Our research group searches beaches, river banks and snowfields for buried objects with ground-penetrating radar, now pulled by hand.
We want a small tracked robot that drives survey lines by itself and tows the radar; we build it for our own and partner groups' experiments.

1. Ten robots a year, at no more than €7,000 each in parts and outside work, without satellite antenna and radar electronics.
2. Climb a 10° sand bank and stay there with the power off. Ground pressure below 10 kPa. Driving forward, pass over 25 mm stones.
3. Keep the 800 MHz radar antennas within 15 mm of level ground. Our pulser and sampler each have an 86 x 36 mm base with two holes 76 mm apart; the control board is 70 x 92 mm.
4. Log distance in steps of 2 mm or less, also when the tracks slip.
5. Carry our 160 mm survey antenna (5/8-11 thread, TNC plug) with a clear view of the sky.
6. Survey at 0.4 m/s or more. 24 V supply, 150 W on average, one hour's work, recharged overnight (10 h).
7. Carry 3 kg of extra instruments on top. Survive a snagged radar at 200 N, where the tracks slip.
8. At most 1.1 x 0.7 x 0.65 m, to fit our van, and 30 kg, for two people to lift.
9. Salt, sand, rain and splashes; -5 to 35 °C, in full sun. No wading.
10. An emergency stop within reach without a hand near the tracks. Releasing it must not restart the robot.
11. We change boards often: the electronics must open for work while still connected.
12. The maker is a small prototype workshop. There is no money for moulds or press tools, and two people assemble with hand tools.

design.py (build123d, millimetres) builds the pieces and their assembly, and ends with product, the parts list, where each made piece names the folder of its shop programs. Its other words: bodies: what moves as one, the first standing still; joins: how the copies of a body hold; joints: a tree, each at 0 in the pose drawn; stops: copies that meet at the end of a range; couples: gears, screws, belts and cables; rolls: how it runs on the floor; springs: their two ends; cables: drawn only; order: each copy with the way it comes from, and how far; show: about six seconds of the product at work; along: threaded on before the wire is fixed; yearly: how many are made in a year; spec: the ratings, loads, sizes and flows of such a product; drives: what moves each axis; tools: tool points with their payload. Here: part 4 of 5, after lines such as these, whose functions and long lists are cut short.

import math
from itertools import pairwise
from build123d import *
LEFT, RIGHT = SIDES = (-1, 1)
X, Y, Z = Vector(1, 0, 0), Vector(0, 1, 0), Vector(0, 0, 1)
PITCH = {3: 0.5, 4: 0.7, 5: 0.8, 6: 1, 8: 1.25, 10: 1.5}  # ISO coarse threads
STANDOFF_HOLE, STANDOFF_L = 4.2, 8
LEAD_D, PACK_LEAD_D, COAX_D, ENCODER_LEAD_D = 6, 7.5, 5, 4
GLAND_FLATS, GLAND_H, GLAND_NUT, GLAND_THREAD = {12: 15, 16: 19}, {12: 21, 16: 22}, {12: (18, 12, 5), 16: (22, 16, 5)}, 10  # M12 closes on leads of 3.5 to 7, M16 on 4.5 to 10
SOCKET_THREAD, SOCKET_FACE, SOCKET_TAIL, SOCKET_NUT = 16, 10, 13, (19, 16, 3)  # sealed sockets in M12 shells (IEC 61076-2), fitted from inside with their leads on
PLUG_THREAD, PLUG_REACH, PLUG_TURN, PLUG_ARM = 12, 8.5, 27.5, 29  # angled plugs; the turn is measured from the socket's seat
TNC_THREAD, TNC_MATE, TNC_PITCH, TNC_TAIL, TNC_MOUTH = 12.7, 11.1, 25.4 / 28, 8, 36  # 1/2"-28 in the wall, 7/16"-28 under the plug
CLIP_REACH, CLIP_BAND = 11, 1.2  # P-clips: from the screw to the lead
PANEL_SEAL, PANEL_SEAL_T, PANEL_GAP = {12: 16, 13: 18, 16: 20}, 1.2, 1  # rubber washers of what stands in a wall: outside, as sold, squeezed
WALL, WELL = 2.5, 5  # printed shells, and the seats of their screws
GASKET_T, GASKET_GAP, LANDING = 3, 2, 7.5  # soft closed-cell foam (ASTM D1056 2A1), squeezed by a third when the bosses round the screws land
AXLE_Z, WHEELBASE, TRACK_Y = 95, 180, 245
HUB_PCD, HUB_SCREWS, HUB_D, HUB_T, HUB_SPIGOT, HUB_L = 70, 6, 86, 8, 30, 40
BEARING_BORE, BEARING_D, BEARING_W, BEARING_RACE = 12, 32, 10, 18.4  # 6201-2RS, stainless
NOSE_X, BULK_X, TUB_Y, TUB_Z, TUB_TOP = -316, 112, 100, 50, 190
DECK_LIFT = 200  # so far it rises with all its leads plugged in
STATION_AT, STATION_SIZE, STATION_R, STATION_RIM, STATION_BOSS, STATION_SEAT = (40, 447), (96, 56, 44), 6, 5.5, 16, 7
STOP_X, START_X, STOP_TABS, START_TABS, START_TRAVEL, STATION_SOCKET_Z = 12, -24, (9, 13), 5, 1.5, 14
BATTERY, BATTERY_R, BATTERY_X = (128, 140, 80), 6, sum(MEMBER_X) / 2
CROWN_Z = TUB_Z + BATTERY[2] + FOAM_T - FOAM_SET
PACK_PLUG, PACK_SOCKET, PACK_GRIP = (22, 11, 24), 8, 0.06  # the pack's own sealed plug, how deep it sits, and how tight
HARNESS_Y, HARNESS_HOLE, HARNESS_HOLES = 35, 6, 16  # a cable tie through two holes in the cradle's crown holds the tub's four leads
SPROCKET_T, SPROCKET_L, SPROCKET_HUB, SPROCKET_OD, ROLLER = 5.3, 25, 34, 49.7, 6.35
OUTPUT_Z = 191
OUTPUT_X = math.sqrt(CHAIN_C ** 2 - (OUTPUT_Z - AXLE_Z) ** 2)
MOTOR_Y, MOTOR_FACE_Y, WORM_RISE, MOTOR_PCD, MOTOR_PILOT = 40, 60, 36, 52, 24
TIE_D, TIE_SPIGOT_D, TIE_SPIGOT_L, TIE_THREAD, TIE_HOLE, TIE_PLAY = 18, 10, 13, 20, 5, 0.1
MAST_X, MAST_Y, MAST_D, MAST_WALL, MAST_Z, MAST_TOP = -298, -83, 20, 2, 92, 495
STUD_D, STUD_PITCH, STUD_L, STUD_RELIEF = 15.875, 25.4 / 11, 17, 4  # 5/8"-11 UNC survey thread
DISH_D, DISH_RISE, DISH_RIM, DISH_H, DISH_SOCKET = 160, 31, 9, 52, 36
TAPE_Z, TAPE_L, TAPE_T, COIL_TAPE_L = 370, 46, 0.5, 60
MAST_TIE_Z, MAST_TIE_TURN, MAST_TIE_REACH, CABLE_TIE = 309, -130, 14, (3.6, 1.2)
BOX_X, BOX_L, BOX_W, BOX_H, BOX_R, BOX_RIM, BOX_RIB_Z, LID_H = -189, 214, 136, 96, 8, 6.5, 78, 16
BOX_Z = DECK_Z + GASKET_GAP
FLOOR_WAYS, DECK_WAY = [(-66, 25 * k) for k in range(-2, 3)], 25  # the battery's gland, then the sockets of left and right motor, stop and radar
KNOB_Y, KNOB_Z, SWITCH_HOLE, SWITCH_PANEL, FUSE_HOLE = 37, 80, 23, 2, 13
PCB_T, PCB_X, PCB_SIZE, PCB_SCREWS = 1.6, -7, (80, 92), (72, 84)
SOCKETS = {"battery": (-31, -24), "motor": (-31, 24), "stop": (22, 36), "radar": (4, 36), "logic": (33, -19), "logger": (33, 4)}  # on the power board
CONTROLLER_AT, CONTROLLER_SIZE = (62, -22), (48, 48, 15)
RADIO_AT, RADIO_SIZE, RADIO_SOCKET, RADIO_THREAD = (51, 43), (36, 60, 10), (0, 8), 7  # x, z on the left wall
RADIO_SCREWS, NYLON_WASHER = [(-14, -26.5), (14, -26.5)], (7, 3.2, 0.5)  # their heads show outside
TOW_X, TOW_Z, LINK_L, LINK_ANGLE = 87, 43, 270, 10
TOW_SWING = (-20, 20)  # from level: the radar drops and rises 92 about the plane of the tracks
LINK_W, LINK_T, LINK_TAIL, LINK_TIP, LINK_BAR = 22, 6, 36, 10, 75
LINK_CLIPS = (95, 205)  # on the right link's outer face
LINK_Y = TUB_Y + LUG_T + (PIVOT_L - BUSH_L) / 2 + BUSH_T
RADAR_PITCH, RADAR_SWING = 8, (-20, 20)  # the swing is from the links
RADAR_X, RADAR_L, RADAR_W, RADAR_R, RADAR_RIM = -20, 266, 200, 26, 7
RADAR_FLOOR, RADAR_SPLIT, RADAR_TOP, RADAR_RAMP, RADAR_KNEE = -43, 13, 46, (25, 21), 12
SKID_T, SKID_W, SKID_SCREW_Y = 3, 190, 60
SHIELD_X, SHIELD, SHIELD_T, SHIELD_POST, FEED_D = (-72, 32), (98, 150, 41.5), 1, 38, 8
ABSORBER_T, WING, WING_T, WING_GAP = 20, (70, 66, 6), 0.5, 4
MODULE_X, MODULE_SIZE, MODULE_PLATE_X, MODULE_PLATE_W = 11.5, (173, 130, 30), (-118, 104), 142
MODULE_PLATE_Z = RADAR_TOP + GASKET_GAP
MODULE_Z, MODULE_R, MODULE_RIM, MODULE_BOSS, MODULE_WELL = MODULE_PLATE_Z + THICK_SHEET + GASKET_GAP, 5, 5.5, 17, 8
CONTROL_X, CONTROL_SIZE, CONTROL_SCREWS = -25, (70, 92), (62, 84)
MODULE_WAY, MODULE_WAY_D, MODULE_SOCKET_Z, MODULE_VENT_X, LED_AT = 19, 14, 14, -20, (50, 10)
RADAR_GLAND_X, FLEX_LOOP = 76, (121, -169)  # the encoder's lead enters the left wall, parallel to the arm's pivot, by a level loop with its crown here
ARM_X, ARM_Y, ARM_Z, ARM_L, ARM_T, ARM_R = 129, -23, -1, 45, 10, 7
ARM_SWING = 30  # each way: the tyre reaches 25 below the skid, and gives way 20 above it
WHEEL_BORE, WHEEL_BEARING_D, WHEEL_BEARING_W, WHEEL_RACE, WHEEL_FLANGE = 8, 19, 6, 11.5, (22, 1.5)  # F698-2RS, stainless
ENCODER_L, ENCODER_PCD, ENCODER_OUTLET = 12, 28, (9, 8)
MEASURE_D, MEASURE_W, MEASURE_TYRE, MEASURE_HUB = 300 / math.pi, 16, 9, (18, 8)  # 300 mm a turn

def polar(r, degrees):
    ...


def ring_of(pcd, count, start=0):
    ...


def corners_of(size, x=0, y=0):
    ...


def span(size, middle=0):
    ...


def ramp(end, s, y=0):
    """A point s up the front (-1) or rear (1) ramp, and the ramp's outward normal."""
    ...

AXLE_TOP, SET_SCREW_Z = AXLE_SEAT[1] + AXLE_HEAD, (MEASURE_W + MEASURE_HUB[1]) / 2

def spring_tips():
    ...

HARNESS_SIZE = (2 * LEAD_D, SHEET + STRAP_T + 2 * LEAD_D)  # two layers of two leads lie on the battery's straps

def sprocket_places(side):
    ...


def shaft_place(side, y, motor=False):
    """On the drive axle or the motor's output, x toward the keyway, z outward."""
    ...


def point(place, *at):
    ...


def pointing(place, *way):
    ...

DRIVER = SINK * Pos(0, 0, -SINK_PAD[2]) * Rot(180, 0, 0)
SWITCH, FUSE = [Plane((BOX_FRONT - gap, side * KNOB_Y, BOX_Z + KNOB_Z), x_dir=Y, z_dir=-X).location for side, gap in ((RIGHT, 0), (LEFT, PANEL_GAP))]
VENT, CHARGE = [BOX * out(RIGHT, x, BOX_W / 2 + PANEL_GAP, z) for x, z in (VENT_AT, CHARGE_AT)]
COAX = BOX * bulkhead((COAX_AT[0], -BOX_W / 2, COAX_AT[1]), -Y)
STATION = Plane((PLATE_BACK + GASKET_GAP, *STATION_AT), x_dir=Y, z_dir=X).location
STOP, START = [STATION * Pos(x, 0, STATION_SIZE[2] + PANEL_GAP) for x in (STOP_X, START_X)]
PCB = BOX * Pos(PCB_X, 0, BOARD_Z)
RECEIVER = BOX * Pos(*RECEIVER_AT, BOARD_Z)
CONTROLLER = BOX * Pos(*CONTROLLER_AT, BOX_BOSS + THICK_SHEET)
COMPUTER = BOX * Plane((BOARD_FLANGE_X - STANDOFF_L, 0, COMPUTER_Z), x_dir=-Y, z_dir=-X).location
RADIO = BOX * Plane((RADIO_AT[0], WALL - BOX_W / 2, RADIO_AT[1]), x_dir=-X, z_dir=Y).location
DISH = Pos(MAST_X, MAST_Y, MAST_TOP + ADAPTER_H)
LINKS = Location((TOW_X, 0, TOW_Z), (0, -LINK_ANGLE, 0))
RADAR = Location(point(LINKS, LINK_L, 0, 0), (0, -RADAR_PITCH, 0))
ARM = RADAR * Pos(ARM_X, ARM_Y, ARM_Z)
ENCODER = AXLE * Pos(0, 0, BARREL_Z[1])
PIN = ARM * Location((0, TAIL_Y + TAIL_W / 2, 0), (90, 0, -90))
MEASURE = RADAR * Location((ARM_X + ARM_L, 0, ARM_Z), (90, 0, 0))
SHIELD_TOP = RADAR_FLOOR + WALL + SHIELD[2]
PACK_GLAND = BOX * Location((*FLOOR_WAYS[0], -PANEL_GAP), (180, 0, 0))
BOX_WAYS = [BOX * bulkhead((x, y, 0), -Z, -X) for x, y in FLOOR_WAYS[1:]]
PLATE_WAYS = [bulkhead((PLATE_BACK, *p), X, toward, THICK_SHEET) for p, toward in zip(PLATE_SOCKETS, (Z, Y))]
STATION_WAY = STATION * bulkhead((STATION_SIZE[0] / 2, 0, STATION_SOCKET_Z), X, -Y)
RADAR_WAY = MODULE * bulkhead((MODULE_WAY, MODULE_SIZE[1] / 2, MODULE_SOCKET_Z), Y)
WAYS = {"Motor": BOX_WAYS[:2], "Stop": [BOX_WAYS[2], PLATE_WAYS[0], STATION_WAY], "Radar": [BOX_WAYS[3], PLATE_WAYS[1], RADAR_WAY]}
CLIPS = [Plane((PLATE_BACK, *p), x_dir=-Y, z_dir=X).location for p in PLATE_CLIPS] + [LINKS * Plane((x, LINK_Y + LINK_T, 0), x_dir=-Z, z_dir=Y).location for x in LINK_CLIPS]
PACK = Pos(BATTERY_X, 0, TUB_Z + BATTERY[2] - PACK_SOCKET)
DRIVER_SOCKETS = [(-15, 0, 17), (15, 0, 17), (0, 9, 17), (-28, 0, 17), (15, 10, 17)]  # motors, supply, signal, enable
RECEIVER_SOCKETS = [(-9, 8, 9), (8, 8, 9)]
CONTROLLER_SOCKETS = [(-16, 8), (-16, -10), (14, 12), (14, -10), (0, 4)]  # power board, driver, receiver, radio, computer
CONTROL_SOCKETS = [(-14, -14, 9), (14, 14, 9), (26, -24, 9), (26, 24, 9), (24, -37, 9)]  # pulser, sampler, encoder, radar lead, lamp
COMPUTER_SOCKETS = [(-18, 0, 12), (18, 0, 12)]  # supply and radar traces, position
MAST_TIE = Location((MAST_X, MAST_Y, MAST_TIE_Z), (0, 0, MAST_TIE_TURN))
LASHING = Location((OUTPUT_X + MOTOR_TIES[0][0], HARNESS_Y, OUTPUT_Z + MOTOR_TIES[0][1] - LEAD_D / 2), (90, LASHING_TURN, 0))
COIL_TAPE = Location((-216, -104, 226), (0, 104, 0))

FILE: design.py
# ---------------------------------------------------------------- pieces

SHEET_ALLOY, BAR_ALLOY, STAINLESS, ACETAL, NYLON = "aluminium 5052-H32", "aluminium 6061-T6", "stainless steel 303", "acetal (POM)", "PA12"
BARE, BLACK_METAL, DARK, WHITE, BLACK = "aluminium", "#26282a anodised", "#33352f plastic", "#ecebe4 plastic", "black plastic"
GEARMOTOR = "worm gear motor 24 V 70 W, 3000 rpm, 50:1 self-locking gearbox, 6.5 N m, 4.2 A, 8 A peak, with encoder, shaft 12 mm, left or right hand"
ANTENNA = "multi-band survey satellite antenna, 160 mm, 5/8-11 socket, TNC, 5 V 45 mA"
ROCKER, STOP_BUTTON = "round rocker switch with sealed rocker and bezel, IP65, 23 mm, 24 V 20 A", "sealed emergency stop button for a 16 mm hole, twist release, 2 NC, 24 V 3 A"
START_BUTTON = "sealed panel push button 12 mm, momentary, flush, 1 NO, 24 V 2 A"
WHEEL_ENCODER, DISTANCE_WHEEL = "contactless magnetic encoder 34 mm, potted, IP68, 5 V 40 mA, 512 pulses, on a 4 mm drag-chain lead", "measuring wheel 300 mm a turn, polyurethane tyre, bore 8"
WHEEL_BEARING = "flanged ball bearing F698-2RS, 8 x 19 x 6, stainless"
CODINGS = {"Motor": "Y-coded, 4 x 6 A + 4 signals", "Stop": "B-coded, 5 poles, 4 A", "Radar": "A-coded, 4 poles, 4 A"}  # no plug fits another's socket


def thread(male, d, start, end, pitch=None):
    ends = [p if isinstance(p, tuple) else (0, 0, p) for p in (start, end)]
    return {"male": male, "d": d, "pitch": pitch or PITCH[d], "from": ends[0], "to": ends[1]}


def unit(name, material, finish, grams, *threads, **more):
    return {"bought": name, "material": material, "finish": finish, "grams": grams, **({"threads": threads} if threads else {}), **more}


def tapped_ring(points, m, depth):
    return [thread(False, m, (x, y, 0), (x, y, -depth)) for x, y in points]


MADE = [
    (SHEET_ALLOY, BARE, ["Tub", "Deck", "Upright plate", "Corner bracket", "Battery cradle", "Battery hatch", "Board plate", "Shield can", "Strap eye"]),
    (BAR_ALLOY, "#4a4d44 paint", ["Left cheek", "Right cheek"]), (SHEET_ALLOY, "#4a4c50 anodised", ["Module plate"]),
    (BAR_ALLOY, BARE, ["Motor plate", "Motor tie", "Tie spacer", "Sprocket spacer", "Idler spacer", "Jack collar", "Tensioner block", "Mast clamp", "Mast", "Heat sink", "Hitch lug", "Tow link", "Tow bar", "Board post"]),
    (BAR_ALLOY, BLACK_METAL, ["Crawler frame", "Axle housing", "Drive hub"]), (BAR_ALLOY, "#55343a anodised", ["Mast adapter"]),
    ("aluminium 6063-T6", BARE, ["Cross member"]),
    (STAINLESS, "stainless steel", ["Drive shaft", "Idler axle", "Arm pin", "Wheel axle"]), ("stainless steel 420", "stainless steel", ["Seal sleeve"]), ("stainless spring steel 301", "stainless steel", ["Arm spring"]),
    (ACETAL, DARK, ["Drive wheel", "Idler wheel"]), (ACETAL, WHITE, ["Guide shoe"]), ("PP", BLACK, ["Skid"]),
    (NYLON, DARK, ["Drive hood", "Motor saddle", "Radar base", "Tail bracket", "Wheel arm"]), (NYLON, WHITE, ["Control box", "Radar cover"]), (NYLON, "#7a5058 plastic", ["Box lid"]), (NYLON, "#24262c plastic", ["Module case"]),
    (NYLON, "#f0c410 plastic", ["Station case"]),
    ("foam", "black rubber", ["Battery pad", "Box gasket", "Sink gasket", "Radar gasket", "Module gasket", "Hatch gasket", "Station gasket", "Hood gasket", "Deck gasket"]),
    ("rubber EPDM", "black rubber", ["Flange pad", "Member seal", "Housing seal", "Can seal"]),
    ("foam", "#3c3c40 rubber", ["Absorber"]),  # cut from carbon-loaded microwave absorber sheet, about 3 dB a cm at 800 MHz
    ("copper", "copper", ["Antenna wing"]), ("FR4", "green", ["Power board"])]
STANDARD = {
    "CLINCH M4": ["Tub nut", "Hatch nut", "Deck nut"], "CLINCH M5": ["Rear nut", "Corner nut"], "STANDOFF M3x8": ["Board standoff", "Module standoff"], "STANDOFF M2.5x8": ["Computer standoff"],
    "INSERT M3x6": ["Sink insert", "Skid insert"], "INSERT M4x8": ["Lid insert", "Cheek insert", "Tail insert"], "INSERT M6x10": ["Pivot insert"],
    "ISO4762 M3x10": ["Sink screw"], "ISO4762 M4x6": ["Stop screw"], "ISO4762 M4x12": ["Station screw"], "ISO4762 M4x20": ["Box screw", "Lid screw"], "ISO4762 M5x8": ["Cradle screw"],
    "ISO4762 M5x12": ["Housing screw", "Motor screw"], "ISO4762 M5x16": ["Frame screw", "Block screw", "Shoe screw", "Lug screw"], "ISO4762 M5x20": ["Pinch screw"],
    "ISO7380 M4x6": ["Clip screw"], "ISO7380 M4x8": ["Saddle screw"], "ISO7380 M4x10": ["Clamp screw", "Deck screw", "Hatch screw"], "ISO7380 M4x12": ["Adapter screw", "Tail screw"], "ISO7380 M5x8": ["Corner screw", "Side screw"],
    "ISO7380 M5x10": ["Plate screw"], "ISO7380 M5x35": ["Wheel screw"], "ISO7380 M6x16": ["Bar screw"], "ISO10642 M3x8": ["Skid screw"], "ISO10642 M4x12": ["Cheek screw"], "ISO7045 M2.5x6": ["Computer screw"],
    "ISO7045 M3x6": ["Board screw", "Module board screw"], "ISO7045 M3x8": ["Driver screw", "Radio screw"], "ISO4017 M6x45": ["Jack screw", "Tie screw"], "ISO4026 M5x10": ["Sprocket screw"], "ISO4026 M4x6": ["Wheel set screw"],
    "TAPPING 2.9x13": ["Shield screw"], "TAPPING 2.9x22": ["Encoder screw"], "TAPPING 3.5x16": ["Hood screw", "Cover screw"], "TAPPING 3.5x38": ["Module screw"],
    "ISO7040 M5": ["Lug nut"], "ISO7040 M6": ["Pivot nut"], "ISO7040 M8": ["Hub nut"], "ISO7040 M10": ["Axle nut", "Idler nut"], "ISO4035 M6": ["Jack nut"],
    "ISO7089 M4": ["Clip washer"], "ISO7089 M5": ["Cradle washer", "Wheel washer"], "ISO7089 M6": ["Tie washer"], "DIN6799 4": ["Pin clip"], "NYLON M3": ["Radio washer"], "ORING 12x2.5": ["Floor seal"], "ORING 19x2": ["Mast seal"],
    "BEARING 6201": ["Axle inner ring", "Axle outer ring", "Idler inner ring", "Idler outer ring"], "LED 5": ["Status lamp"]}
UNITS = {
    "Slot nut": unit("T-slot nut M5 for 20-series profile, steel", "mild steel", "zinc steel", 2.2, thread(False, 5, -1, -5.5)),
    "Pivot screw": unit("shoulder screw 8 x 8, M6, ISO 7379, stainless", "stainless steel 304", "stainless steel", 10.3, thread(True, 6, -2.6, -11)),
    "Link bush": unit("polymer plain bearing 8 x 10, 7.5 long, with flange", "filled pa6 with solid lubricant", "dark grey plastic", 0.45),
    "Hub key": unit("round-ended key 4 x 4, 32 long, DIN 6885", "steel C45", "bright steel", 3.9),
    "Sprocket key": unit("round-ended key 4 x 4, 20 long, DIN 6885, stainless", "stainless steel 316", "stainless steel", 2.4),
    "Hub washer": unit("heavy washer DIN 7349, 8.4 x 21 x 4, stainless", "stainless steel 304", "stainless steel", 9.2),
    "Circlip": unit("bore circlip DIN 472 32 x 1.2, groove 33.7 x 1.3", "spring steel", "blackened spring steel", 2.3, flexible=True),
    "Shaft seal": unit("rotary shaft seal 18 x 32 x 7, type AS, nbr", "rubber", "black rubber", 8.5),
    "Chain sprocket": unit("sprocket 06B-1, 15 teeth, bore 12, keyway 4, zinc-plated", "steel C45", "zinc steel", 178, thread(False, 5, (0, -SPROCKET_HUB / 2, SPROCKET_L / 2), (0, -BEARING_BORE / 2, SPROCKET_L / 2))),
    "Chain": unit("roller chain 06B-1, 36 pitches, with connecting link, nickel-plated", "steel", "nickel", 140),
    "Left gear case": unit(GEARMOTOR, "aluminium", BLACK_METAL, 620, *tapped_ring(ring_of(MOTOR_PCD, 3), 5, 12)),
    "Right gear case": unit(GEARMOTOR, "aluminium", BLACK_METAL, 620, *tapped_ring(ring_of(MOTOR_PCD, 3), 5, 12)),
    "Motor can": unit(GEARMOTOR, "steel", "zinc steel", 760), "Encoder cap": unit(GEARMOTOR, "pa6", BLACK, 35),
    "Motor shaft": unit(GEARMOTOR, "steel", "bright steel", 51),
    "Track": unit("rubber track 110 x 45 x 20 links, steel-reinforced, with guide lugs", "rubber", "#35372f rubber", 1150),
    "Battery": unit("sealed lithium-ion battery pack 24 V 10 Ah, 30 A, IP65, with protection board, thermistor and protected 3 A charge port in one sealed socket", "pvc", "blue plastic", 2300),
    "Pack plug": unit("sealed, keyed battery plug, moulded on its lead, IP67, 2 x 30 A + 2 x 5 A", "pa6", BLACK, 9),
    "Battery strap": unit("hook-and-loop battery strap 20 x 560 with a pull tab", "cloth", "black fabric", 12),
    "Hatch spacer": unit("unthreaded self-clinching standoff, bore 4.2, 5 long, stainless", "stainless steel 303", "stainless steel", 1),
    **{name: unit("bead of polyurethane marine sealant", "polyurethane", "grey rubber", grams) for name, grams in (("Nose seam", 2), ("Rear seam", 7))},
    "Edge trim": unit("clip-on edge trim for 3 mm sheet, 44 long", "rubber", "black rubber", 3, flexible=True),
    "Antenna base": unit(ANTENNA, "aluminium", "#c9c2ac paint", 300, thread(False, STUD_D, 0, STUD_L + 3, STUD_PITCH)),
    "Antenna rim": unit(ANTENNA, "rubber", "#2c2e38 rubber", 15), "Radome": unit(ANTENNA, "asa", WHITE, 85),
    "Mast tape": unit("cloth tape 50 mm, green", "cloth", "#a4f07c plastic", 2), "Coil tape": unit("cloth tape 60 mm, green", "cloth", "#a4f07c plastic", 1.5),
    "Cable tie": unit("cable tie 3.6 x 140, nylon, 180 N", "pa66", BLACK, 0.6, flexible=True),
    "Harness tie": unit("cable tie 3.6 x 100, nylon, 180 N", "pa66", BLACK, 0.5, flexible=True), "Lead tie": unit("cable tie 3.6 x 150, nylon, 180 N", "pa66", BLACK, 0.7, flexible=True),
    "Lead clip": unit("nylon P-clip 6 mm, 10 wide, M4", "pa66", BLACK, 0.7),
    "Motor driver": unit("two-channel motor driver 24 V, 2 x 15 A, current limit set to 8 A a channel, enable input, encoder inputs, 6 W loss", "aluminium", BLACK, 60),
    "Grommet": unit("open grommet, hole 40, bore 32, for 2 mm sheet", "rubber", "black rubber", 5, flexible=True),
    **{f"{name} socket": unit(f"M12 panel socket with leads, rear mounting M16 x 1.5, IP67, {coding}", "zinc", "nickel", 18, thread(True, SOCKET_THREAD, 0, SOCKET_FACE, 1.5),
                              thread(False, PLUG_THREAD, SOCKET_FACE, SOCKET_FACE - PLUG_REACH, 1)) for name, coding in CODINGS.items()},
    **{f"{name} plug": unit(f"angled M12 plug, moulded on its lead, IP67, {coding}", "pa6", BLACK, 15, thread(True, PLUG_THREAD, SOCKET_FACE, SOCKET_FACE - PLUG_REACH, 1)) for name, coding in CODINGS.items()},
    "Socket nut": unit("panel nut M16 x 1.5", "brass, nickel-plated", "nickel", 2.8, thread(False, SOCKET_THREAD, 0, SOCKET_NUT[2], 1.5)),
    "Antenna socket": unit("TNC bulkhead jack with lead, IP67", "brass, nickel-plated", "nickel", 14, thread(True, TNC_THREAD, 0, 9, TNC_PITCH), thread(True, TNC_MATE, 9, 17, TNC_PITCH)),
    "Antenna nut": unit("panel nut 1/2-28", "brass, nickel-plated", "nickel", 2.4, thread(False, TNC_THREAD, 0, 3, TNC_PITCH)),
    "Antenna plug": unit("TNC plug, crimped on its lead, IP67", "brass, nickel-plated", "nickel", 13, thread(False, TNC_MATE, 10, 17, TNC_PITCH)),
    "Breather": unit("membrane vent M12 x 1.5, IP68", "pa6", BLACK, 2.5, thread(True, 12, 0, -10, 1.5)),
    "Small gland": unit("long-thread nylon cable gland M12 x 1.5, IP68, for 3.5 to 7 mm", "pa6", BLACK, 3.8, thread(True, 12, 0, -GLAND_THREAD, 1.5)),
    "Battery gland": unit("long-thread nylon cable gland M16 x 1.5, IP68, for 4.5 to 10 mm", "pa6", BLACK, 6.5, thread(True, 16, 0, -GLAND_THREAD, 1.5)),
    "Battery gland nut": unit("gland locknut M16 x 1.5, nylon", "pa6", BLACK, 1.3, thread(False, 16, 0, 5, 1.5)),
    "Small gland nut": unit("gland locknut M12 x 1.5, nylon", "pa6", BLACK, 1, thread(False, 12, 0, 5, 1.5)),
    **{name: unit(f"sealing washer {m} x {PANEL_SEAL[m]} x {PANEL_SEAL_T}, EPDM", "rubber EPDM", "black rubber", 0.15) for name, m in (("Small seal", 12), ("Holder seal", FUSE_HOLE), ("Antenna seal", 13), ("Large seal", 16))},
    "Main switch": unit(ROCKER, "pa6", BLACK, 6), "Switch rocker": unit(ROCKER, "pc", "#6a3034 plastic", 2.5),
    "Fuse holder": unit("sealed panel fuse holder 6.3 x 32 with 20 A fuse", "pa6", "#4a3034 plastic", 12, thread(True, FUSE_HOLE, 0, -12, 1)),
    "Fuse holder nut": unit("panel nut M13 x 1", "pa6", BLACK, 1, thread(False, FUSE_HOLE, 0, 4, 1)),
    "Stop button": unit(STOP_BUTTON, "pa6", BLACK, 5, thread(True, 16, -0.5, -9.5, 1)), "Stop head": unit(STOP_BUTTON, "pa6", "red plastic", 6),
    "Stop button nut": unit(STOP_BUTTON, "pa6", "grey plastic", 1.5, thread(False, 16, 0, 4, 1)), "Stop contacts": unit(STOP_BUTTON, "pa6", "grey plastic", 5),
    "Start button": unit(START_BUTTON, "brass, nickel-plated", "nickel", 7, thread(True, 12, 0, -12, 0.75)), "Start cap": unit(START_BUTTON, "pa6", "blue plastic", 0.4),
    "Start button nut": unit(START_BUTTON, "brass, nickel-plated", "nickel", 1.4, thread(False, 12, 0, 3, 0.75)),
    "Charging socket": unit("sealed charging socket 5.5 x 2.5, M12, 30 V 5 A", "pa6, glass-filled", BLACK, 2.6, thread(True, 12, 0, -14, 1)),
    "Charging socket nut": unit("panel nut M12 x 1", "brass, nickel-plated", "nickel", 2, thread(False, 12, 0, 4.3, 1)),
    "Satellite receiver": unit("multi-band RTK satellite receiver module, 5 V 0.2 A", "FR4", "red plastic", 15),
    "Navigation controller": unit("navigation controller with inertial sensors, 5 V 0.5 A", "abs", BLACK, 40),
    "Radio": unit("telemetry radio 2.4 GHz with its own aerial, 5 V 0.15 A", "abs", BLACK, 20, *[thread(False, 3, (*p, 0), (*p, RADIO_THREAD)) for p in RADIO_SCREWS]),
    "Radar pulser": unit("radar pulser module 800 MHz, 12 V 0.1 A", "aluminium", BARE, 60), "Radar sampler": unit("radar sampler module 800 MHz, 12 V 0.15 A", "aluminium", BARE, 60),
    "Radar control board": unit("radar timing and control module, 12 V 0.2 A, with a 5 V encoder output, -20 to 85 C", "FR4", "green", 55),
    "Logging computer": unit("industrial single-board computer 85 x 56, 5 V 0.7 A, -20 to 70 C", "FR4", "green", 46),
    "Gap pad": unit("thermal gap pad 40 x 40 x 6, silicone, 3 W/mK", "silicone", "grey rubber", 24),
    "Wheel encoder": unit(WHEEL_ENCODER, "aluminium", BLACK_METAL, 24), "Encoder magnet": unit("encoder magnet 6 x 2.5, magnetised across", "neodymium", "nickel", 0.5),
    "Wheel inner ring": unit(WHEEL_BEARING, "stainless steel 420", "stainless steel", 2.4), "Wheel outer ring": unit(WHEEL_BEARING, "stainless steel 420", "stainless steel", 6),
    "Measuring wheel": unit(DISTANCE_WHEEL, "pa6, glass-filled", BLACK, 42, thread(False, 4, (0, MEASURE_HUB[0] / 2, SET_SCREW_Z), (0, WHEEL_BORE / 2, SET_SCREW_Z))),
    "Measuring tyre": unit(DISTANCE_WHEEL, "polyurethane", WHITE, 45)}
PIECES = {name: {"folder": name.lower().replace(" ", "_"), "material": material, "finish": finish} for material, finish, names in MADE for name in names}
# Machine screws without a lock nut go in with medium threadlocker, which also keeps salt water out of their threads in the aluminium.
GRADES = {"ISO": "stainless steel 304", "DIN": "stainless steel 304", "TAP": "stainless steel 304", "BEA": "stainless steel 420"}
PIECES |= {name: {"bought": size, **({"material": GRADES[size[:3]], "finish": "stainless steel"} if size[:3] in GRADES else {})} for size, names in STANDARD.items() for name in names} | UNITS


def n(name, *numbers):
    return [f"{name}-{k}" for k in numbers or (1,)]


def every(name, count):
    return n(name, *range(1, count + 1))


def of(side, name, count=1):
    """The copies on one side; the left ones are numbered first."""
    return every(name, 2 * count)[count * (side == RIGHT):][:count]


def ones(*names):
    return [f"{name}-1" for name in names]


def way_of(name, k=1):
    """Seal, socket, nut and plug of one of WAYS."""
    number = [(kind, j) for kind, places in WAYS.items() for j in range(1, len(places) + 1)].index((name, k)) + 1
    return f"Large seal-{number}", f"{name} socket-{k}", f"Socket nut-{number}", f"{name} plug-{k}"


def clips(*numbers):
    return [n(name, *numbers) for name in ("Lead clip", "Clip washer", "Clip screw")]


HAND = {LEFT: "left", RIGHT: "right"}


def gear_case(side):
    return f"{HAND[side].title()} gear case-1"


# ---------------------------------------------------------------- bodies, joins and joints

BODIES = {"frame": ["Tub-1"]}
for s in SIDES:
    BODIES[f"{HAND[s]} wheel"] = [c for name, count in (("Drive shaft", 1), ("Axle inner ring", 2), ("Seal sleeve", 1), ("Sprocket spacer", 1), ("Hub key", 1), ("Drive hub", 1), ("Drive wheel", 1),
                                                        ("Wheel washer", HUB_SCREWS), ("Wheel screw", HUB_SCREWS), ("Hub washer", 1), ("Hub nut", 1)) for c in of(s, name, count)]
    BODIES[f"{HAND[s]} output"] = of(s, "Motor shaft")
    for name in ("Sprocket key", "Chain sprocket", "Sprocket screw"):
        for body, copy in zip(("wheel", "output"), of(s, name, 2)):
            BODIES[f"{HAND[s]} {body}"].append(copy)
    BODIES[f"{HAND[s]} idler"] = of(s, "Idler wheel") + of(s, "Idler outer ring", 2)
BODIES |= {
    "tow links": every("Tow link", 2) + every("Link bush", 4) + every("Stop screw", 2) + n("Tow bar") + every("Bar screw", 2) + sum(clips(3, 4), []),
    "radar": ones("Radar base", "Skid", "Left cheek", "Right cheek", "Radar pulser", "Radar sampler", "Radar gasket", "Radar cover", "Module plate", "Radar control board", "Gap pad", "Module case",
                  "Status lamp", "Small gland", "Tail bracket", "Arm pin", "Pin clip", "Arm spring") + [*way_of("Radar", 3)] + n("Pivot screw", 3, 4) + n("Breather", 2) + n("Small gland nut", 2, 3) + n("Small seal", 2, 3)
    + [c for name, count in (("Pivot insert", 2), ("Cheek insert", 6), ("Tail insert", 2), ("Skid insert", 4), ("Skid screw", 4), ("Cheek screw", 6), ("Antenna wing", 4), ("Absorber", 4), ("Shield can", 2), ("Shield screw", 4),
                             ("Cover screw", 6), ("Module gasket", 2), ("Module standoff", 4), ("Module board screw", 4), ("Module screw", 4), ("Tail screw", 2))
       for c in every(name, count)],
    "wheel arm": ones("Wheel arm", "Wheel encoder") + every("Encoder screw", 3) + every("Wheel outer ring", 2),
    "distance wheel": ones("Wheel axle", "Encoder magnet", "Measuring wheel", "Measuring tyre", "Wheel set screw") + every("Wheel inner ring", 2),
    "stop head": n("Stop head"), "start cap": n("Start cap"), "rocker": n("Switch rocker")}


def joined(copies, holders, how):
    """Shares the copies evenly among the holders."""
    return [[copy, holders[k * len(holders) // len(copies)], how] for k, copy in enumerate(copies)]

JOINS = [join for name, count, holders, how in (
    ("Tub nut", 8, n("Tub"), "press"), ("Rear nut", 4, n("Tub"), "press"), ("Hatch nut", 8, n("Tub"), "press"), ("Corner nut", 4, every("Corner bracket", 4), "press"), ("Deck nut", 4, n("Deck"), "press"),
    ("Board standoff", 8, n("Board plate"), "press"), ("Module standoff", 4, n("Module plate"), "press"), ("Computer standoff", 4, n("Board plate"), "press"), ("Hatch spacer", 8, n("Battery hatch"), "press"),
    # The knurled inserts are melted in with a hot tip, and clinched parts sink their heads in the sheet
    ("Lid insert", 6, n("Control box"), "press"), ("Sink insert", 4, n("Control box"), "press"), ("Pivot insert", 2, n("Radar base"), "press"), ("Cheek insert", 6, n("Radar base"), "press"), ("Tail insert", 2, n("Radar base"), "press"),
    ("Skid insert", 4, n("Radar base"), "press"),
    ("Axle inner ring", 4, every("Drive shaft", 2), "press"), ("Axle outer ring", 4, every("Axle housing", 2), "press"), ("Shaft seal", 2, every("Axle housing", 2), "press"),
    ("Idler outer ring", 4, every("Idler wheel", 2), "press"), ("Link bush", 4, every("Tow link", 2), "press"), ("Wheel inner ring", 2, n("Wheel axle"), "press"), ("Wheel outer ring", 2, n("Wheel arm"), "press"),
    ("Pack plug", 1, n("Battery"), "press"), ("Circlip", 2, every("Axle housing", 2), "snap"), ("Pin clip", 1, n("Arm pin"), "snap"), ("Main switch", 1, n("Control box"), "snap"), ("Grommet", 1, n("Battery cradle"), "snap"),
    ("Mast", 1, n("Mast clamp"), "clamp"), ("Edge trim", 1, n("Upright plate"), "clamp"), ("Cable tie", 1, n("Mast"), "tie"), ("Battery strap", 2, n("Battery cradle"), "tie"),
    ("Harness tie", 1, n("Battery cradle"), "tie"), ("Lead tie", 1, n("Motor tie"), "tie"),
    ("Status lamp", 1, n("Module case"), "glue"), ("Encoder magnet", 1, n("Wheel axle"), "glue"),
    # The seams' sealant also beds the collars and the cans' seal
    ("Nose seam", 2, n("Tub"), "glue"), ("Rear seam", 1, n("Tub"), "glue"), ("Member seal", 4, n("Tub"), "glue"), ("Housing seal", 2, n("Tub"), "glue"), ("Can seal", 1, n("Motor saddle"), "glue"),
    # These are self-adhesive, or stand on double-sided tape, and peel off again
    ("Mast tape", 1, n("Mast"), "glue"), ("Coil tape", 1, n("Deck"), "glue"), ("Flange pad", 1, n("Upright plate"), "glue"), ("Battery pad", 2, n("Battery cradle"), "glue"), ("Hatch gasket", 1, n("Battery hatch"), "glue"),
    ("Navigation controller", 1, n("Board plate"), "glue"), ("Antenna wing", 4, n("Radar base"), "glue"),
    ("Hood gasket", 1, n("Drive hood"), "glue"), ("Deck gasket", 1, n("Deck"), "glue"), ("Gap pad", 2, ones("Module plate", "Board plate"), "glue")) for join in joined(every(name, count), holders, how)]
JOINS += [[*of(end, "Absorber", 2), "glue"] for end in SIDES]

ACROSS = (0, -1, 0)  # turning about this drives forward, and lifts what trails
TOW_RANGE, RADAR_RANGE = [angle - LINK_ANGLE for angle in TOW_SWING], [angle + LINK_ANGLE - RADAR_PITCH for angle in RADAR_SWING]
LINK_DROP = LINK_ANGLE - math.degrees(math.asin((SKID_T - RADAR_FLOOR - TOW_Z) / LINK_L))  # on level ground, where all three joints stand in mid-range
ON_THE_SAND = {"tow pivot": -LINK_DROP, "radar pivot": LINK_DROP - RADAR_PITCH, "wheel arm": math.degrees(math.asin((MEASURE_D / 2 - ARM_Z + RADAR_FLOOR - SKID_T) / ARM_L))}


def hinge(name, on_body, moves, at, axis=ACROSS, **more):
    return {"name": name, "type": "hinge", "on": on_body, "moves": moves, "at": at, "axis": axis, **more}


def button(name, moves, place, travel, holds_by):
    return {"name": name, "type": "slide", "on": "frame", "moves": moves, "at": point(place, 0, 0, 0), "axis": pointing(place, 0, 0, -1), "range": (0, travel), "holds_by": holds_by}


JOINTS = [joint for s in SIDES for joint in (hinge(f"{HAND[s]} track", "frame", f"{HAND[s]} wheel", (0, s * TRACK_Y, AXLE_Z)), hinge(f"{HAND[s]} output", "frame", f"{HAND[s]} output", (OUTPUT_X, s * MOTOR_FACE_Y, OUTPUT_Z)),
                                             hinge(f"{HAND[s]} idler", "frame", f"{HAND[s]} idler", (-WHEELBASE, s * TRACK_Y, AXLE_Z)))] + [
    # The ground carries the radar and its wheel, and moves these three joints both ways. The radar drops below the tracks into a hollow, or when the robot is lifted
    hinge("tow pivot", "frame", "tow links", (TOW_X, 0, TOW_Z), range=TOW_RANGE, holds_by="posed"),
    hinge("radar pivot", "tow links", "radar", point(RADAR, 0, 0, 0), range=RADAR_RANGE, holds_by="load"),
    hinge("wheel arm", "radar", "wheel arm", point(ARM, 0, 0, 0), range=(-ARM_SWING, ARM_SWING), holds_by="load"),
    hinge("distance wheel", "wheel arm", "distance wheel", point(MEASURE, 0, 0, 0)),
    hinge("main switch", "frame", "rocker", point(SWITCH, 0, 0, 0), pointing(SWITCH, -1, 0, 0), range=(0, 20), holds_by=ones("Main switch", "Switch rocker")),
    button("stop button", "stop head", STOP, 4, ones("Stop button", "Stop head")), button("start button", "start cap", START, START_TRAVEL, ones("Start button", "Start cap"))]
STOPS = [{"joint": "tow pivot", "at": at, "between": ["Tow link-1", screw]} for at, screw in zip(TOW_RANGE, n("Lug screw", 1, 2))]
STOPS += [{"joint": "radar pivot", "at": at, "between": ones("Left cheek", "Stop screw")} for at in RADAR_RANGE]
STOPS += [{"joint": "wheel arm", "at": at, "between": ones("Wheel arm", "Tail bracket")} for at in (-ARM_SWING, ARM_SWING)]
COUPLES = [couple for s in SIDES for couple in (
    {"follows": f"{HAND[s]} output", "drive": f"{HAND[s]} track", "between": of(s, "Chain sprocket", 2)[::-1], "belt": of(s, "Chain")[0]},
    {"follows": f"{HAND[s]} idler", "drive": f"{HAND[s]} track", "between": of(s, "Idler wheel") + of(s, "Drive wheel"), "belt": of(s, "Track")[0]})]



LEAD_Z = CROWN_Z + 12  # of the battery's lead, where it runs forward to the box's gland
SERVICE_LOOP, SERVICE_R = (NOSE_X + 8, -236, 78), 22  # front, rear and bottom of the loops in the nose


def bent(d, corners, body="frame", place=Pos(), r=None):
    """Stations of a cable that runs straight between its corners and is bent round them."""
    points, r = [Vector(point(place, *p)) for p in corners], r or 3.3 * d
    ways = [(b - a).normalized() for a, b in pairwise(points)]
    stations = [(points[0], ways[0])]
    for p, (a, b) in zip(points[1:], pairwise(ways)):
        reach = r * math.tan(math.radians(a.get_angle(b)) / 2)
        stations += [(p - a * reach, a), (p + b * reach, b)]
    stations.append((points[-1], ways[-1]))
    return [[body, tuple(p), tuple(way)] for k, (p, way) in enumerate(stations) if k == 0 or (p - stations[k - 1][0]).length > 0.5]


def lead(d, corners, finish="black rubber", body="frame", place=Pos(), r=None):
    return {"d": d, "finish": finish, "through": bent(d, corners, body, place, r)}


def station(body, place, at, way):
    return [body, point(place, *at), pointing(place, *Vector(way).normalized())]


def hop(a, b, top):
    """Corners from one upright socket to another."""
    return [a, (*a[:2], top), (*b[:2], top), b]


def board_socket(name, dx=0):
    x, y = SOCKETS[name]
    return point(PCB, x + dx, y, PCB_T)


def driver_socket(k):
    x, y, top = DRIVER_SOCKETS[k]
    return point(DRIVER, x, y, top - 2)


def controller_socket(k):
    return point(CONTROLLER, *CONTROLLER_SOCKETS[k], CONTROLLER_SIZE[2] - 3)


def receiver_socket(k):
    x, y, top = RECEIVER_SOCKETS[k]
    return point(RECEIVER, x, y, top - 2)


def computer_socket(k):
    x, y, top = COMPUTER_SOCKETS[k]
    return point(COMPUTER, x, y, top - 2)


def module_socket(k):
    """In the radar's own frame."""
    x, y, top = CONTROL_SOCKETS[k]
    return CONTROL_X + x, y, MODULE_PLATE_Z + STANDOFF_L + top - 2


def plug_end(way):
    return point(way, PLUG_ARM, 0, PLUG_TURN)


def socket_end(way, x=0, y=0):
    return point(way, x, y, -SOCKET_TAIL)


def clipped(k):
    return point(CLIPS[k], -CLIP_REACH, 0, LEAD_D / 2 + CLIP_BAND)


def moved(p, x=0, y=0, z=0):
    return p[0] + x, p[1] + y, p[2] + z


def raised(p, z):
    return p[0], p[1], z


def antenna_lead():
    """From the antenna through the mast's tie, three times round the taped coil, and to its plug on the box."""
    here, half, mouth = Pos(), TAPE_L / 2, point(COAX, 0, 0, TNC_MOUTH)
    stations = [station("frame", DISH, (DISH_SOCKET - 6, 0, 8), (-1, 0, -1))] + [station("frame", here, *s) for s in (
        ((-287, -97, 513), (-4, -2, -5)), ((-333, -101, 464), (-3, 0, -5)), ((-348, -100, 405), (0, 0.1, -1)), ((-329, -93, 348), (1.1, 0.1, -2)))]
    stations += [station("frame", MAST_TIE, (MAST_TIE_REACH, 0, 0), (0, 1, -2.5)), station("frame", here, (-286, -111, 264), (2, -0.6, -3))]
    for turn in (-1, 0, 1):
        stations += [station("frame", COIL_TAPE, (*polar(3, 120 * turn), z), Z) for z in (-COIL_TAPE_L / 2, 0, COIL_TAPE_L / 2)]
        stations += [station("frame", here, *s) for s in (
            ((-130 + 6 * turn, -104, 243 - 6 * turn), (1, 0, 1)), ((-102, -102 + 5 * turn, 322), (0, 0, 1)), ((-134 + 3 * turn, -100 + 3 * turn, 414 + 3 * turn), (-2, 0, 3)),
            ((-203, -99 + 3 * turn, 447 + 4 * turn), (-1, 0, 0)), ((-266, -98 + 3 * turn, 428 + 3 * turn), (-3, 0, -2)),
            *[((MAST_X + 2 + 5 * turn, MAST_Y - 14, TAPE_Z + z), (0, 0, -1)) for z in (half, -half)], ((-281 - 3 * turn, -100 - 6 * turn, 280), (1, 0, -2.5)))]
    stations += bent(COAX_D, [moved(mouth, y=-17, z=24), moved(mouth, y=-17), mouth])
    return {"d": COAX_D, "finish": "black rubber", "through": stations}


def radar_lead():
    """Plugged at both ends; it lies in the clips on the right link's outer face, with a loop at each pivot."""
    here, y, z = Pos(), LINK_Y + LINK_T + LEAD_D / 2 + CLIP_BAND, CLIP_REACH
    stations = [station("frame", PLATE_WAYS[1], (PLUG_ARM, 0, PLUG_TURN), X), station("frame", here, (136, 132, 112), (-0.2, 1, 0)), station("frame", here, (122, 160, 90), (-0.3, 0.05, -1))]
    stations += [station("tow links", LINKS, (42, 138, z + 2), (0.8, -1, -0.2))] + [station("tow links", LINKS, (s, y, z), X) for s in (LINK_CLIPS[0] - 5, LINK_CLIPS[1] + 5)]
    stations += [station("radar", RADAR, *s) for s in (((0, 120, 13), X), ((55, 118, 15), (1, -0.1, 0.1)), ((84, 103, 43), (0, -0.5, 1)))]
    stations += [station("radar", RADAR_WAY, (PLUG_ARM + reach, 0, PLUG_TURN), -X) for reach in (8, 0)]
    return {"d": LEAD_D, "finish": "black rubber", "through": stations}


def encoder_lead():
    """210 of it are free. Both ends lie parallel to the arm's pivot, so the loop only tilts as the arm bobs: it bends at R 41 or more, and hardly at all at the outlet."""
    gland, socket, inside, top = (RADAR_GLAND_X, -RADAR_W / 2 - PANEL_GAP - GLAND_H[12], ARM_Z), module_socket(2), 27, MODULE_Z + 24.5
    stations = [station("wheel arm", ENCODER, (0, 0, ENCODER_L + ENCODER_OUTLET[1]), Z), station("radar", RADAR, (*FLEX_LOOP, ARM_Z), -X)]
    stations += bent(ENCODER_LEAD_D, [gland, moved(gland, y=44), (RADAR_GLAND_X, gland[1] + 44, inside), (MODULE_WAY + 2, -3, inside), (MODULE_WAY + 2, -3, top), raised(socket, top), socket], "radar", RADAR)
    return {"d": ENCODER_LEAD_D, "finish": "black rubber", "through": stations}


def tub_leads():
    """Motor, stop and radar leads leave their plugs forward and hang in service loops in the nose, far from the chains. These pay out as the deck is lifted.
    All four are tied down on the cradle, so that no slack reaches a chain; behind that a bow in each motor's lead lets it slide aft, and stop and radar lead are lashed under the front tie.
    The battery's lead is wired into the box through its gland; its loop over the cradle lets the deck rise as far, or the pack be lowered and unplugged."""
    def looped(way, y, z):
        plug, (front, rear, bottom) = plug_end(way), SERVICE_LOOP
        return [plug, (front, *plug[1:]), (front, plug[1], bottom), (rear, y, bottom), (rear, y, z)]

    def tied(way, y, lane, z):
        return [*looped(way, y, z), (BATTERY_X - 20, lane, z)]

    pack, gland, turn, z = point(PACK, 0, 0, PACK_PLUG[2]), point(PACK_GLAND, 0, 0, GLAND_H[16]), -66, LEAD_Z + 25
    left, right = [(OUTPUT_X - 34, side * MOTOR_Y, OUTPUT_Z - 24) for side in SIDES]
    (inner, outer), (low, high) = span(LEAD_D, HARNESS_Y), span(LEAD_D, CROWN_Z + HARNESS_SIZE[1] - LEAD_D)
    under = LASHING.position.Z - TIE_D / 2
    runs = [[*tied(BOX_WAYS[0], -14, inner, high), (-100, inner, high), (-88, left[1], high + 4), moved(left, -35), left],
            [*tied(BOX_WAYS[1], 6, outer, high), (-116, outer, high), (-84, 66, 178), moved(right, -35), right]]
    runs += [[*tied(way, y, lane, low), (-62, lane, low), (-42, lane, under), (-4, lane, under), (45, *socket[1:]), socket]
             for way, (_, y), lane, socket in zip(BOX_WAYS[2:], FLOOR_WAYS[3:], (inner, outer), map(socket_end, PLATE_WAYS))]
    battery = [pack, raised(pack, z), (turn, 0, z), (turn, -62, z), (-160, -58, LEAD_Z), raised(gland, LEAD_Z), gland]
    return [lead(PACK_LEAD_D, battery, r=3 * PACK_LEAD_D)] + [lead(LEAD_D, corners, r=SERVICE_R) for corners in runs]


def stop_leads():
    """Up the back of the upright plate; inside the station, from its socket to both stop contacts and to the start button, which follows the first."""
    low, high, top = plug_end(PLATE_WAYS[0]), plug_end(STATION_WAY), STATION_SIZE[2] + PANEL_GAP
    tabs, start = [(STOP_X + x, y, top - 34) for x, y in corners_of(STOP_TABS)], [(START_X, y, top - 23) for y in span(START_TABS)]
    tail, middle = STATION_SIZE[0] / 2 - WALL - PANEL_GAP - SOCKET_TAIL, STATION_SOCKET_Z
    runs = [[tab, raised(tab, z), (tail - 4.5, y, z), (tail - 4.5, y, middle), (tail, y, middle)] for tab, y, z in zip([*tabs[:2], start[1], *tabs[2:]], (-2, -4, 0, 4, 2), (2.5, 5, 0.5, 5, 2.5))]
    return [lead(LEAD_D, [low, moved(low, z=22), moved(clipped(0), z=-35), raised(clipped(1), high[2] - 28), moved(high, z=-6), high]),
            *[lead(1.3, corners, "yellow rubber", place=STATION) for corners in (*runs, hop(start[0], tabs[0], 5))]]


def box_leads():
    red, grey, floor = "red rubber", "grey rubber", BOX_Z
    fuse, switch = [[point(place, 0, y, z) for y in span(gap)] for place, gap, z in ((FUSE, 6, -44), (SWITCH, 7, -25))]  # upper and lower tab
    charge, coax, aerial = point(CHARGE, 0, 0, -14), point(COAX, 0, 0, -TNC_TAIL), receiver_socket(0)
    minus, plus, charging = [point(PACK_GLAND, *p, -GLAND_THREAD) for p in ring_of(4, 3)]
    leads = [lead(3, [plus, raised(plus, floor + 48), (-232, plus[1], floor + 54), (-232, *fuse[1][1:]), fuse[1]], red), lead(3, hop(minus, board_socket("battery", -3.6), floor + 42)),
             lead(3, [fuse[0], moved(fuse[0], 14), (fuse[0][0] + 14, *switch[0][1:]), switch[0]], red),
             lead(3, [switch[1], moved(switch[1], 24), raised(board_socket("battery", 3.6), switch[1][2]), board_socket("battery", 3.6)], red),
             lead(3, [charging, raised(charging, charge[2] - 3), moved(charge, y=-22), charge], grey),
             lead(2.5, [coax, moved(coax, y=9), raised(moved(coax, y=9), floor + 67), *hop((-238, -12, 0), aerial, floor + 67)[1:]])]
    for dx, finish in ((3.6, red), (-3.6, "black rubber")):
        socket, end = board_socket("motor", dx), moved(driver_socket(2), y=-dx / 2.4)
        leads.append(lead(3, [socket, raised(socket, end[2]), moved(end, 20 + dx), end], finish))
    for k in (0, 1):
        tail, socket = socket_end(BOX_WAYS[k]), driver_socket(k)
        leads.append(lead(5, [tail, (tail[0], *socket[1:]), socket]))
    loop, enable, signal, radio = socket_end(BOX_WAYS[2], -2), socket_end(BOX_WAYS[2], 2), driver_socket(3), point(RADIO, *RADIO_SOCKET, RADIO_SIZE[2] - 3)
    logger, traces, position = board_socket("logger"), computer_socket(0), computer_socket(1)
    return leads + [lead(2.5, hop(loop, board_socket("stop"), floor + 50), "yellow rubber"), lead(2, [enable, raised(enable, floor + 49), moved(driver_socket(4), 8), driver_socket(4)], "yellow rubber"),
                    lead(3, hop(socket_end(BOX_WAYS[3]), board_socket("radar"), floor + 42)),
                    lead(3, hop(board_socket("logic"), controller_socket(0), floor + 36), grey), lead(4, hop(controller_socket(2), receiver_socket(1), floor + 40), grey),
                    lead(3, [*hop(controller_socket(1), (-226, -14, 0), floor + 54)[:3], moved(signal, 18), signal], grey),
                    lead(3, [controller_socket(3), raised(controller_socket(3), radio[2]), moved(radio, y=20), radio], grey),
                    lead(3, [logger, raised(logger, traces[2] - 6), moved(traces, -18), traces], grey), lead(3, [controller_socket(4), raised(controller_socket(4), position[2]), position], grey)]


def radar_leads():
    top, way = MODULE_Z + MODULE_SIZE[2] - WALL - 3, MODULE_WAY
    pulser, sampler, lamp = (SHIELD_X[0], 0, SHIELD_TOP + 15), (SHIELD_X[1] - 13, 0, SHIELD_TOP + 15), (LED_AT[0], WALL + 5 - MODULE_SIZE[1] / 2, MODULE_Z + LED_AT[1])
    tail = (way, MODULE_SIZE[1] / 2 - WALL - PANEL_GAP - SOCKET_TAIL, MODULE_Z + MODULE_SOCKET_Z)
    runs = [(2.5, [*hop(pulser, (way - 3, -1, 0), 30)[:3], *hop((way - 3, -1, 0), module_socket(0), top)[1:]]),
            (2.5, [sampler, raised(sampler, 30), (way + 2, 3, 44), *hop((way + 2, 3, 0), module_socket(1), top - 3)[1:]]),
            (2.5, [tail, moved(tail, y=-8), *hop((way - 1, 26, 0), module_socket(3), top - 5)[1:]]),
            (2, [lamp, moved(lamp, y=8), (lamp[0], -42, top), raised(module_socket(4), top), module_socket(4)])]
    runs += [(1, [(x, side * (WING_GAP / 2 + 1), z) for z in (SHIELD_TOP, RADAR_FLOOR + WALL + WING_T)]) for x in SHIELD_X for side in SIDES]
    return [lead(d, corners, body="radar", place=RADAR) for d, corners in runs]


# ---------------------------------------------------------------- order of assembly

def put(copies, way=None, travel=30, **more):
    copies = [copies] if isinstance(copies, str) else copies
    return {"put": copies, **({"from": tuple(Vector(way)), "travel": travel} if way is not None else {}), **more}


def group(name, *steps):
    return {"group": name, "steps": list(steps)}


def bearing(side, name, k, way, travel=30):
    return put([of(side, f"{name} {ring_name} ring", 2)[k] for ring_name in ("inner", "outer")], way, travel)


def socket_steps(name, k=1, path=None):
    seal, socket, nut, _ = way_of(name, k)
    outward = Vector(pointing(WAYS[name][k - 1], 0, 0, 1))
    return [put(seal, -outward, 3), put(socket, path=path) if path else put(socket, -outward, 12), put(nut, outward, 10)]


def plug_step(name, k=1):
    return put(way_of(name, k)[3], pointing(WAYS[name][k - 1], 0, 0, 1), 12)


def sprocket_steps(side, motor, way):
    place = shaft_place(side, 0, motor)
    return [put(of(side, "Sprocket key", 2)[motor], pointing(place, 1, 0, 0), 8), put(of(side, "Chain sprocket", 2)[motor], way, 30),
            put(of(side, "Sprocket screw", 2)[motor], pointing(sprocket_places(side)[motor], 0, -1, 0), 14)]


def chassis_steps():
    steps = [put("Tub-1"), put(every("Tub nut", 8), -Z, 5), put(every("Rear nut", 4), -X, 5), put(every("Hatch nut", 8), Z, 5), put(every("Cross member", 2), -Y, 320), put(every("Slot nut", 8), -Y, 300),
             *[put(of(s, "Member seal", 2) + of(s, "Housing seal"), s * Y, 105) for s in SIDES], put(every("Nose seam", 2), in_place="poured")]
    for k, side in enumerate((LEFT, LEFT, RIGHT, RIGHT), 1):
        steps += [group(f"corner {k}", put(n("Corner bracket", k)), put(n("Corner nut", k), -side * Y, 5)), put(f"@corner {k}", path=[(0, -side * 25, 0), (0, 0, 100)])]
    steps += [*[put(of(s, "Corner screw", 2), path=[(0, 0, 10), (0, -s * 20, 0), (0, 0, 100)]) for s in SIDES], *[put(of(s, "Side screw", 2), s * Y, 10) for s in SIDES],
              group("cradle", put("Battery cradle-1"), put("Grommet-1", Z, 10), put(every("Battery pad", 2), -Z, 40)), put("@cradle", Z, 100), put(every("Cradle washer", 4), Z, 5), put(every("Cradle screw", 4), Z, 10)]
    for s in SIDES:
        steps += [put(of(s, "Hitch lug"), s * Y, 10), put(of(s, "Lug screw", 3), s * Y, 20), put(of(s, "Lug nut", 3), -s * Y, 12)]
    return steps


def crawler_steps(s):
    hand, outward = HAND[s], s * Y
    return [group(f"{hand} axle", put(of(s, "Axle housing")), bearing(s, "Axle", 1, outward), put(of(s, "Circlip"), outward, 15), put(of(s, "Drive shaft"), -outward, 190), bearing(s, "Axle", 0, -outward, 50),
                  put(of(s, "Seal sleeve"), outward, 70), put(of(s, "Shaft seal"), outward, 70)),
            group(f"{hand} tensioner", put(of(s, "Jack screw")), put(of(s, "Jack nut"), -X, 40), put(of(s, "Tensioner block"), -X, 40)),
            group(f"{hand} crawler", put(of(s, "Crawler frame")), put(f"@{hand} axle", -outward, 90), put(of(s, "Housing screw", 4), outward, 15),
                  put(of(s, "Idler axle"), outward, 40), put(of(s, "Jack collar"), -outward, 35), put(of(s, "Axle nut"), -outward, 20),
                  put(f"@{hand} tensioner", -outward, 35), put(of(s, "Block screw", 2), outward, 20), put(of(s, "Guide shoe"), outward, 10), put(of(s, "Shoe screw", 2), -outward, 20)),
            put(f"@{hand} crawler", outward, 50), put(of(s, "Frame screw", 4), outward, 20), put(of(s, "Sprocket spacer"), -outward, 36), *sprocket_steps(s, False, -outward),
            put(of(s, "Hub key"), pointing(shaft_place(s, 0), 1, 0, 0), 8), put(of(s, "Drive hub"), outward, 60), put(of(s, "Hub washer"), outward, 20), put(of(s, "Hub nut"), outward, 20),
            put(of(s, "Drive wheel"), outward, 55), put(of(s, "Wheel washer", HUB_SCREWS), outward, 5), put(of(s, "Wheel screw", HUB_SCREWS), outward, 40),
            group(f"{hand} idler", put(of(s, "Idler wheel")), bearing(s, "Idler", 0, -outward, 15), put(of(s, "Idler spacer"), outward, 35), bearing(s, "Idler", 1, outward, 15)),
            put(f"@{hand} idler", outward, 60), put(of(s, "Idler nut"), outward, 20),
            put(of(s, "Track"), in_place="wound")]  # the endless track is laid round both wheels and slid on with them, the jack screw backed off


def tie_steps():
    """The ties' screws are run in loose, and tightened once the chains are set."""
    steps = []
    for k in (1, 2):
        steps += [group(f"tie {k}", put(n("Motor tie", k)), *[put(of(s, "Tie spacer", 2)[k - 1], s * Y, 12) for s in SIDES]), put(f"@tie {k}", path=[(20, 0, 0), (0, 0, 80)][k - 1:])]
    return [*steps, *[step for s in SIDES for step in (put(of(s, "Tie washer", 2), s * Y, 5), put(of(s, "Tie screw", 2), s * Y, 50))]]


def motor_steps(s):
    """Either motor is lowered behind the ties and pushed forward on to them; with hood, saddle and its chain off it comes out alone."""
    hand, outward = HAND[s], s * Y
    return [group(f"{hand} motor", put([gear_case(s)] + of(s, "Motor can") + of(s, "Encoder cap") + of(s, "Motor shaft")), put(of(s, "Motor plate"), outward, 40),
                  put(of(s, "Motor screw", 3), outward, 15), *sprocket_steps(s, True, outward)),
            put(f"@{hand} motor", path=[(36, 0, 0), (0, 0, 120)]), put(of(s, "Chain"), in_place="wound")]  # closed by its connecting link, the clip inboard


def rear_steps():
    """The saddle slides aft over the motors' cans. The hood is lowered just ahead of its place, and drawn on to its gasket."""
    return [group("saddle", put("Motor saddle-1"), put("Can seal-1", -X, 70)), put("@saddle", path=[(-70, 0, 0), (0, 0, 60)]), put(every("Saddle screw", 2), Z, 10),
            group("plate", put("Upright plate-1"), *socket_steps("Stop", 2), *socket_steps("Radar", 2)), put("@plate", X, 40), put(every("Plate screw", 4), X, 12), put("Rear seam-1", in_place="poured"),
            put(ones("Lead tie", "Harness tie"), in_place="tied"),
            put("Flange pad-1", -Y, 10), put("Edge trim-1", Z, 15), group("hood", put("Drive hood-1"), put("Hood gasket-1", X, 10)), put("@hood", path=[(GASKET_GAP - GASKET_T, 0, 0), (0, 0, 100)]), put(every("Hood screw", 4), X, 20),
            group("station", put("Station case-1"), *socket_steps("Stop", 3), put(["Large seal-9", "Small seal-5"], X, 5), put(ones("Stop button", "Stop head"), X, 15), put("Stop button nut-1", -X, 45), put("Stop contacts-1", -X, 40),
                  put(ones("Start button", "Start cap"), X, 25), put("Start button nut-1", -X, 45)),
            put("Station gasket-1", X, 10), put("@station", X, 10), put(every("Station screw", 4), X, 50), plug_step("Stop", 2), plug_step("Stop", 3), *[put(copies, X, 12) for copies in clips(1, 2)]]


def box_steps():
    """Deck, box and mast are built up aside, the posts on heat paste. The tub's leads are plugged in from below with the deck raised, and their loops sink into the nose as it is lowered."""
    ways = [("Motor", 1), ("Motor", 2), ("Stop", 1), ("Radar", 1)]
    sockets = [step for way, (_, y) in zip(ways, FLOOR_WAYS[1:]) for step in socket_steps(*way, path=[(0, 0, 30), (8, -y / 5, 0), (0, 0, 80)])]
    return [group("driver", put("Heat sink-1"), put("Motor driver-1", X, 10), put(every("Driver screw", 4), X, 10)),
            group("box", put("Control box-1"), put(every("Lid insert", 6), Z, 10), put(every("Sink insert", 4), -X, 10),
                  put("Large seal-10", -Z, 5), put("Battery gland-1", -Z, 15), put("Battery gland nut-1", Z, 10), put("Antenna seal-1", Y, 5), put("Antenna socket-1", Y, 20), put("Antenna nut-1", -Y, 15), *sockets,
                  put("Sink gasket-1", -X, 10), put("@driver", -X, 30), put(every("Sink screw", 4), -X, 12),
                  put(ones("Main switch", "Switch rocker"), -X, 30), put("Holder seal-1", -X, 5), put("Fuse holder-1", -X, 50), put("Fuse holder nut-1", X, 45), put(every("Board post", 4), -Z, 15), put(every("Floor seal", 4), -Z, 5)),
            group("boards", put("Board plate-1"), put(every("Board standoff", 8), -Z, 10), put(every("Computer standoff", 4), X, 10), put(ones("Power board", "Satellite receiver"), Z, 90), put(every("Board screw", 8), Z, 90),
                  put("Gap pad-2", -X, 10), put("Logging computer-1", path=[(-3, 0, 0), (0, 0, 90)]), put(every("Computer screw", 4), -X, 8), put("Navigation controller-1", path=[(0, 0, 26), (-14, 0, 0), (0, 0, 70)])),
            group("clamp", put("Mast clamp-1"), put("Mast seal-1", Z, 5)),
            group("deck", put("Deck-1"), put(every("Deck nut", 4), -Z, 5), put("@clamp", -Z, 70), put(every("Clamp screw", 2), Z, 12), put("Pinch screw-1", -X, 30), put("Deck gasket-1", Z, 10),
                  put("@box", Z, 30), put("@boards", Z, 100), put(every("Box screw", 4), Z, 20),
                  put("Radio-1", path=[(0, 5, 0), (0, 0, 90)]), put(every("Radio washer", 2), -Y, 5), put(every("Radio screw", 2), -Y, 10),
                  put(n("Small seal", 1, 4), Y, 5), put(ones("Breather", "Charging socket"), Y, 25), put(ones("Small gland nut", "Charging socket nut"), -Y, 20),
                  put("Box gasket-1", Z, 10), put("Box lid-1", Z, 10), put(every("Lid screw", 6), Z, 25), put("Mast-1", Z, 110), *[plug_step(*way) for way in ways]),
            put("@deck", Z, DECK_LIFT), put(every("Strap eye", 4), Z, 10), put(every("Deck screw", 6), Z, 12), put("Mast adapter-1", Z, 30), put("Adapter screw-1", -X, 15), put(ones("Antenna base", "Antenna rim", "Radome"), Z, 25),
            put("Antenna plug-1", -Y, 12), put(ones("Mast tape", "Coil tape"), in_place="wound"), put("Cable tie-1", in_place="tied")]


def radar_steps():
    up, aft = Vector(pointing(RADAR, 0, 0, 1)), Vector(pointing(RADAR, 1, 0, 0))

    def ramps(name):
        return [put(of(end, name, 2), pointing(RADAR, *ramp(end, 0)[1]), 15) for end in SIDES]

    sides = [step for s in SIDES for step in (put(of(s, "Pivot insert") + of(s, "Cheek insert", 3), s * Y, 12), put(n(f"{HAND[s].title()} cheek"), s * Y, 10), put(of(s, "Cheek screw", 3), s * Y, 15))]
    return [group("module", put("Module plate-1"), put(every("Module standoff", 4), -up, 10), put("Gap pad-1", up, 10), put("Radar control board-1", up, 10), put(every("Module board screw", 4), up, 8)),
            group("case", put("Module case-1"), *socket_steps("Radar", 3), put("Small seal-2", Y, 5), put("Breather-2", Y, 15), put("Small gland nut-2", -Y, 10), put("Status lamp-1", Y, 12)),
            # The axle is pressed into the encoder's bearing over a tube under the inner ring; a sleeve on the flange presses the two into the arm.
            # A flat sleeve presses the wheel's bearing on by both rings, while a stepped anvil backs the axle's head and the other flange.
            group("wheel axle", put(n("Wheel inner ring", 2) + n("Wheel outer ring", 2)), put("Wheel axle-1", -Y, 55)),
            group("arm", put("Wheel arm-1"), put("@wheel axle", -Y, 55), put(ones("Wheel inner ring", "Wheel outer ring"), Y, 35), put("Encoder magnet-1", -Y, 5),
                  put("Wheel encoder-1", -Y, 10), put(every("Encoder screw", 3), -Y, 25), put("Arm spring-1", -Y, 12)),
            group("radar", put("Radar base-1"), *sides, put(every("Tail insert", 2), aft, 10), *ramps("Skid insert"), put("Skid-1", -up, 30), *ramps("Skid screw"),
                  put("Small seal-3", -Y, 5), put("Small gland-1", -Y, 15), put("Small gland nut-3", Y, 10), put(every("Antenna wing", 4), up, 60), put(n("Absorber", 1, 3), up, 60), put(n("Absorber", 2, 4), up, 40), put(every("Shield can", 2), up, 60),
                  put(ones("Radar pulser", "Radar sampler"), up, 20), put(every("Shield screw", 4), up, 15), put("Radar gasket-1", up, 10), put("Radar cover-1", up, 15), put(every("Cover screw", 6), up, 50),
                  put("Module gasket-1", up, 10), put("@module", up, 10), put("Module gasket-2", up, 30), put("@case", up, 30), put(every("Module screw", 4), up, 50), put("Tail bracket-1", aft, 10), put(every("Tail screw", 2), aft, 14),
                  put("@arm", aft, 30), put("Arm pin-1", Y, 40), put("Pin clip-1", pointing(PIN, -1, 0, 0), 10), put(ones("Measuring wheel", "Measuring tyre"), Y, 30), put("Wheel set screw-1", up, 12)),
            *[group(f"{HAND[s]} link", put(of(s, "Tow link")), put(of(s, "Link bush", 2), -s * Y, 10), put(of(s, "Stop screw"), -s * Y, 10)) for s in SIDES],
            group("trailer", put("@radar"), put("@left link", -Y, 10), put("Tow bar-1", Y, 10), put("@right link", Y, 10),
                  *[step for s in SIDES for step in (put(n("Pivot screw", 3 + (s == RIGHT)), s * Y, 25), put(of(s, "Bar screw"), s * Y, 20))]),
            put("@trailer", path=[(0, 0, -15), (90, 0, 0)]), *[step for s in SIDES for step in (put(n("Pivot screw", 1 + (s == RIGHT)), s * Y, 25), put(of(s, "Pivot nut"), -s * Y, 10))],
            plug_step("Radar", 2), plug_step("Radar", 3), *[put(copies, Y, 12) for copies in clips(3, 4)]]


def battery_steps():
    """The straps are closed under the pack, and hold it while the hatch goes on."""
    return [group("pack", put("Battery-1"), put("Pack plug-1", Z, 10)), put("@pack", -Z, 100), put(every("Battery strap", 2), in_place="tied"),
            group("hatch", put("Battery hatch-1"), put(every("Hatch spacer", 8), -Z, 8), put("Hatch gasket-1", Z, 10)), put("@hatch", -Z, 10), put(every("Hatch screw", 8), -Z, 12)]


ORDER = [*chassis_steps(), *crawler_steps(LEFT), *crawler_steps(RIGHT), *tie_steps(), *motor_steps(LEFT), *motor_steps(RIGHT), *rear_steps(), *box_steps(), *radar_steps(), *battery_steps()]


def survey(distance, seconds, hump=None):
    return {"move": {"roll": distance, "distance wheel": math.degrees(2 * distance / MEASURE_D), **(hump or ON_THE_SAND)}, "seconds": seconds, "steady": True}


product = {
    "name": "Tracked ground-radar survey robot",
    "yearly": 10,
    "pieces": PIECES,
    "bodies": BODIES,
    "joins": JOINS,
    "joints": JOINTS,
    "stops": STOPS,
    "couples": COUPLES,

    "drives": [{"joint": f"{HAND[s]} track", "by": [gear_case(s), *of(s, "Motor shaft")], "rated": 6.3, "peak": 12, "speed": 360} for s in SIDES],
    "tools": [{"on": "Box lid-1", "at": (BOX_X, 0, BOX_Z + BOX_H + GASKET_GAP + LID_H), "payload_kg": 3}],
    "rolls": {"along": (-1, 0, 0), "wheels": [[f"{HAND[s]} track", *of(s, "Drive wheel")] for s in SIDES]},
    "springs": [{"copy": "Arm spring-1", **{end: [body, point(ARM, *tip)] for end, body, tip in zip(("from", "to"), ("radar", "wheel arm"), spring_tips())}}],
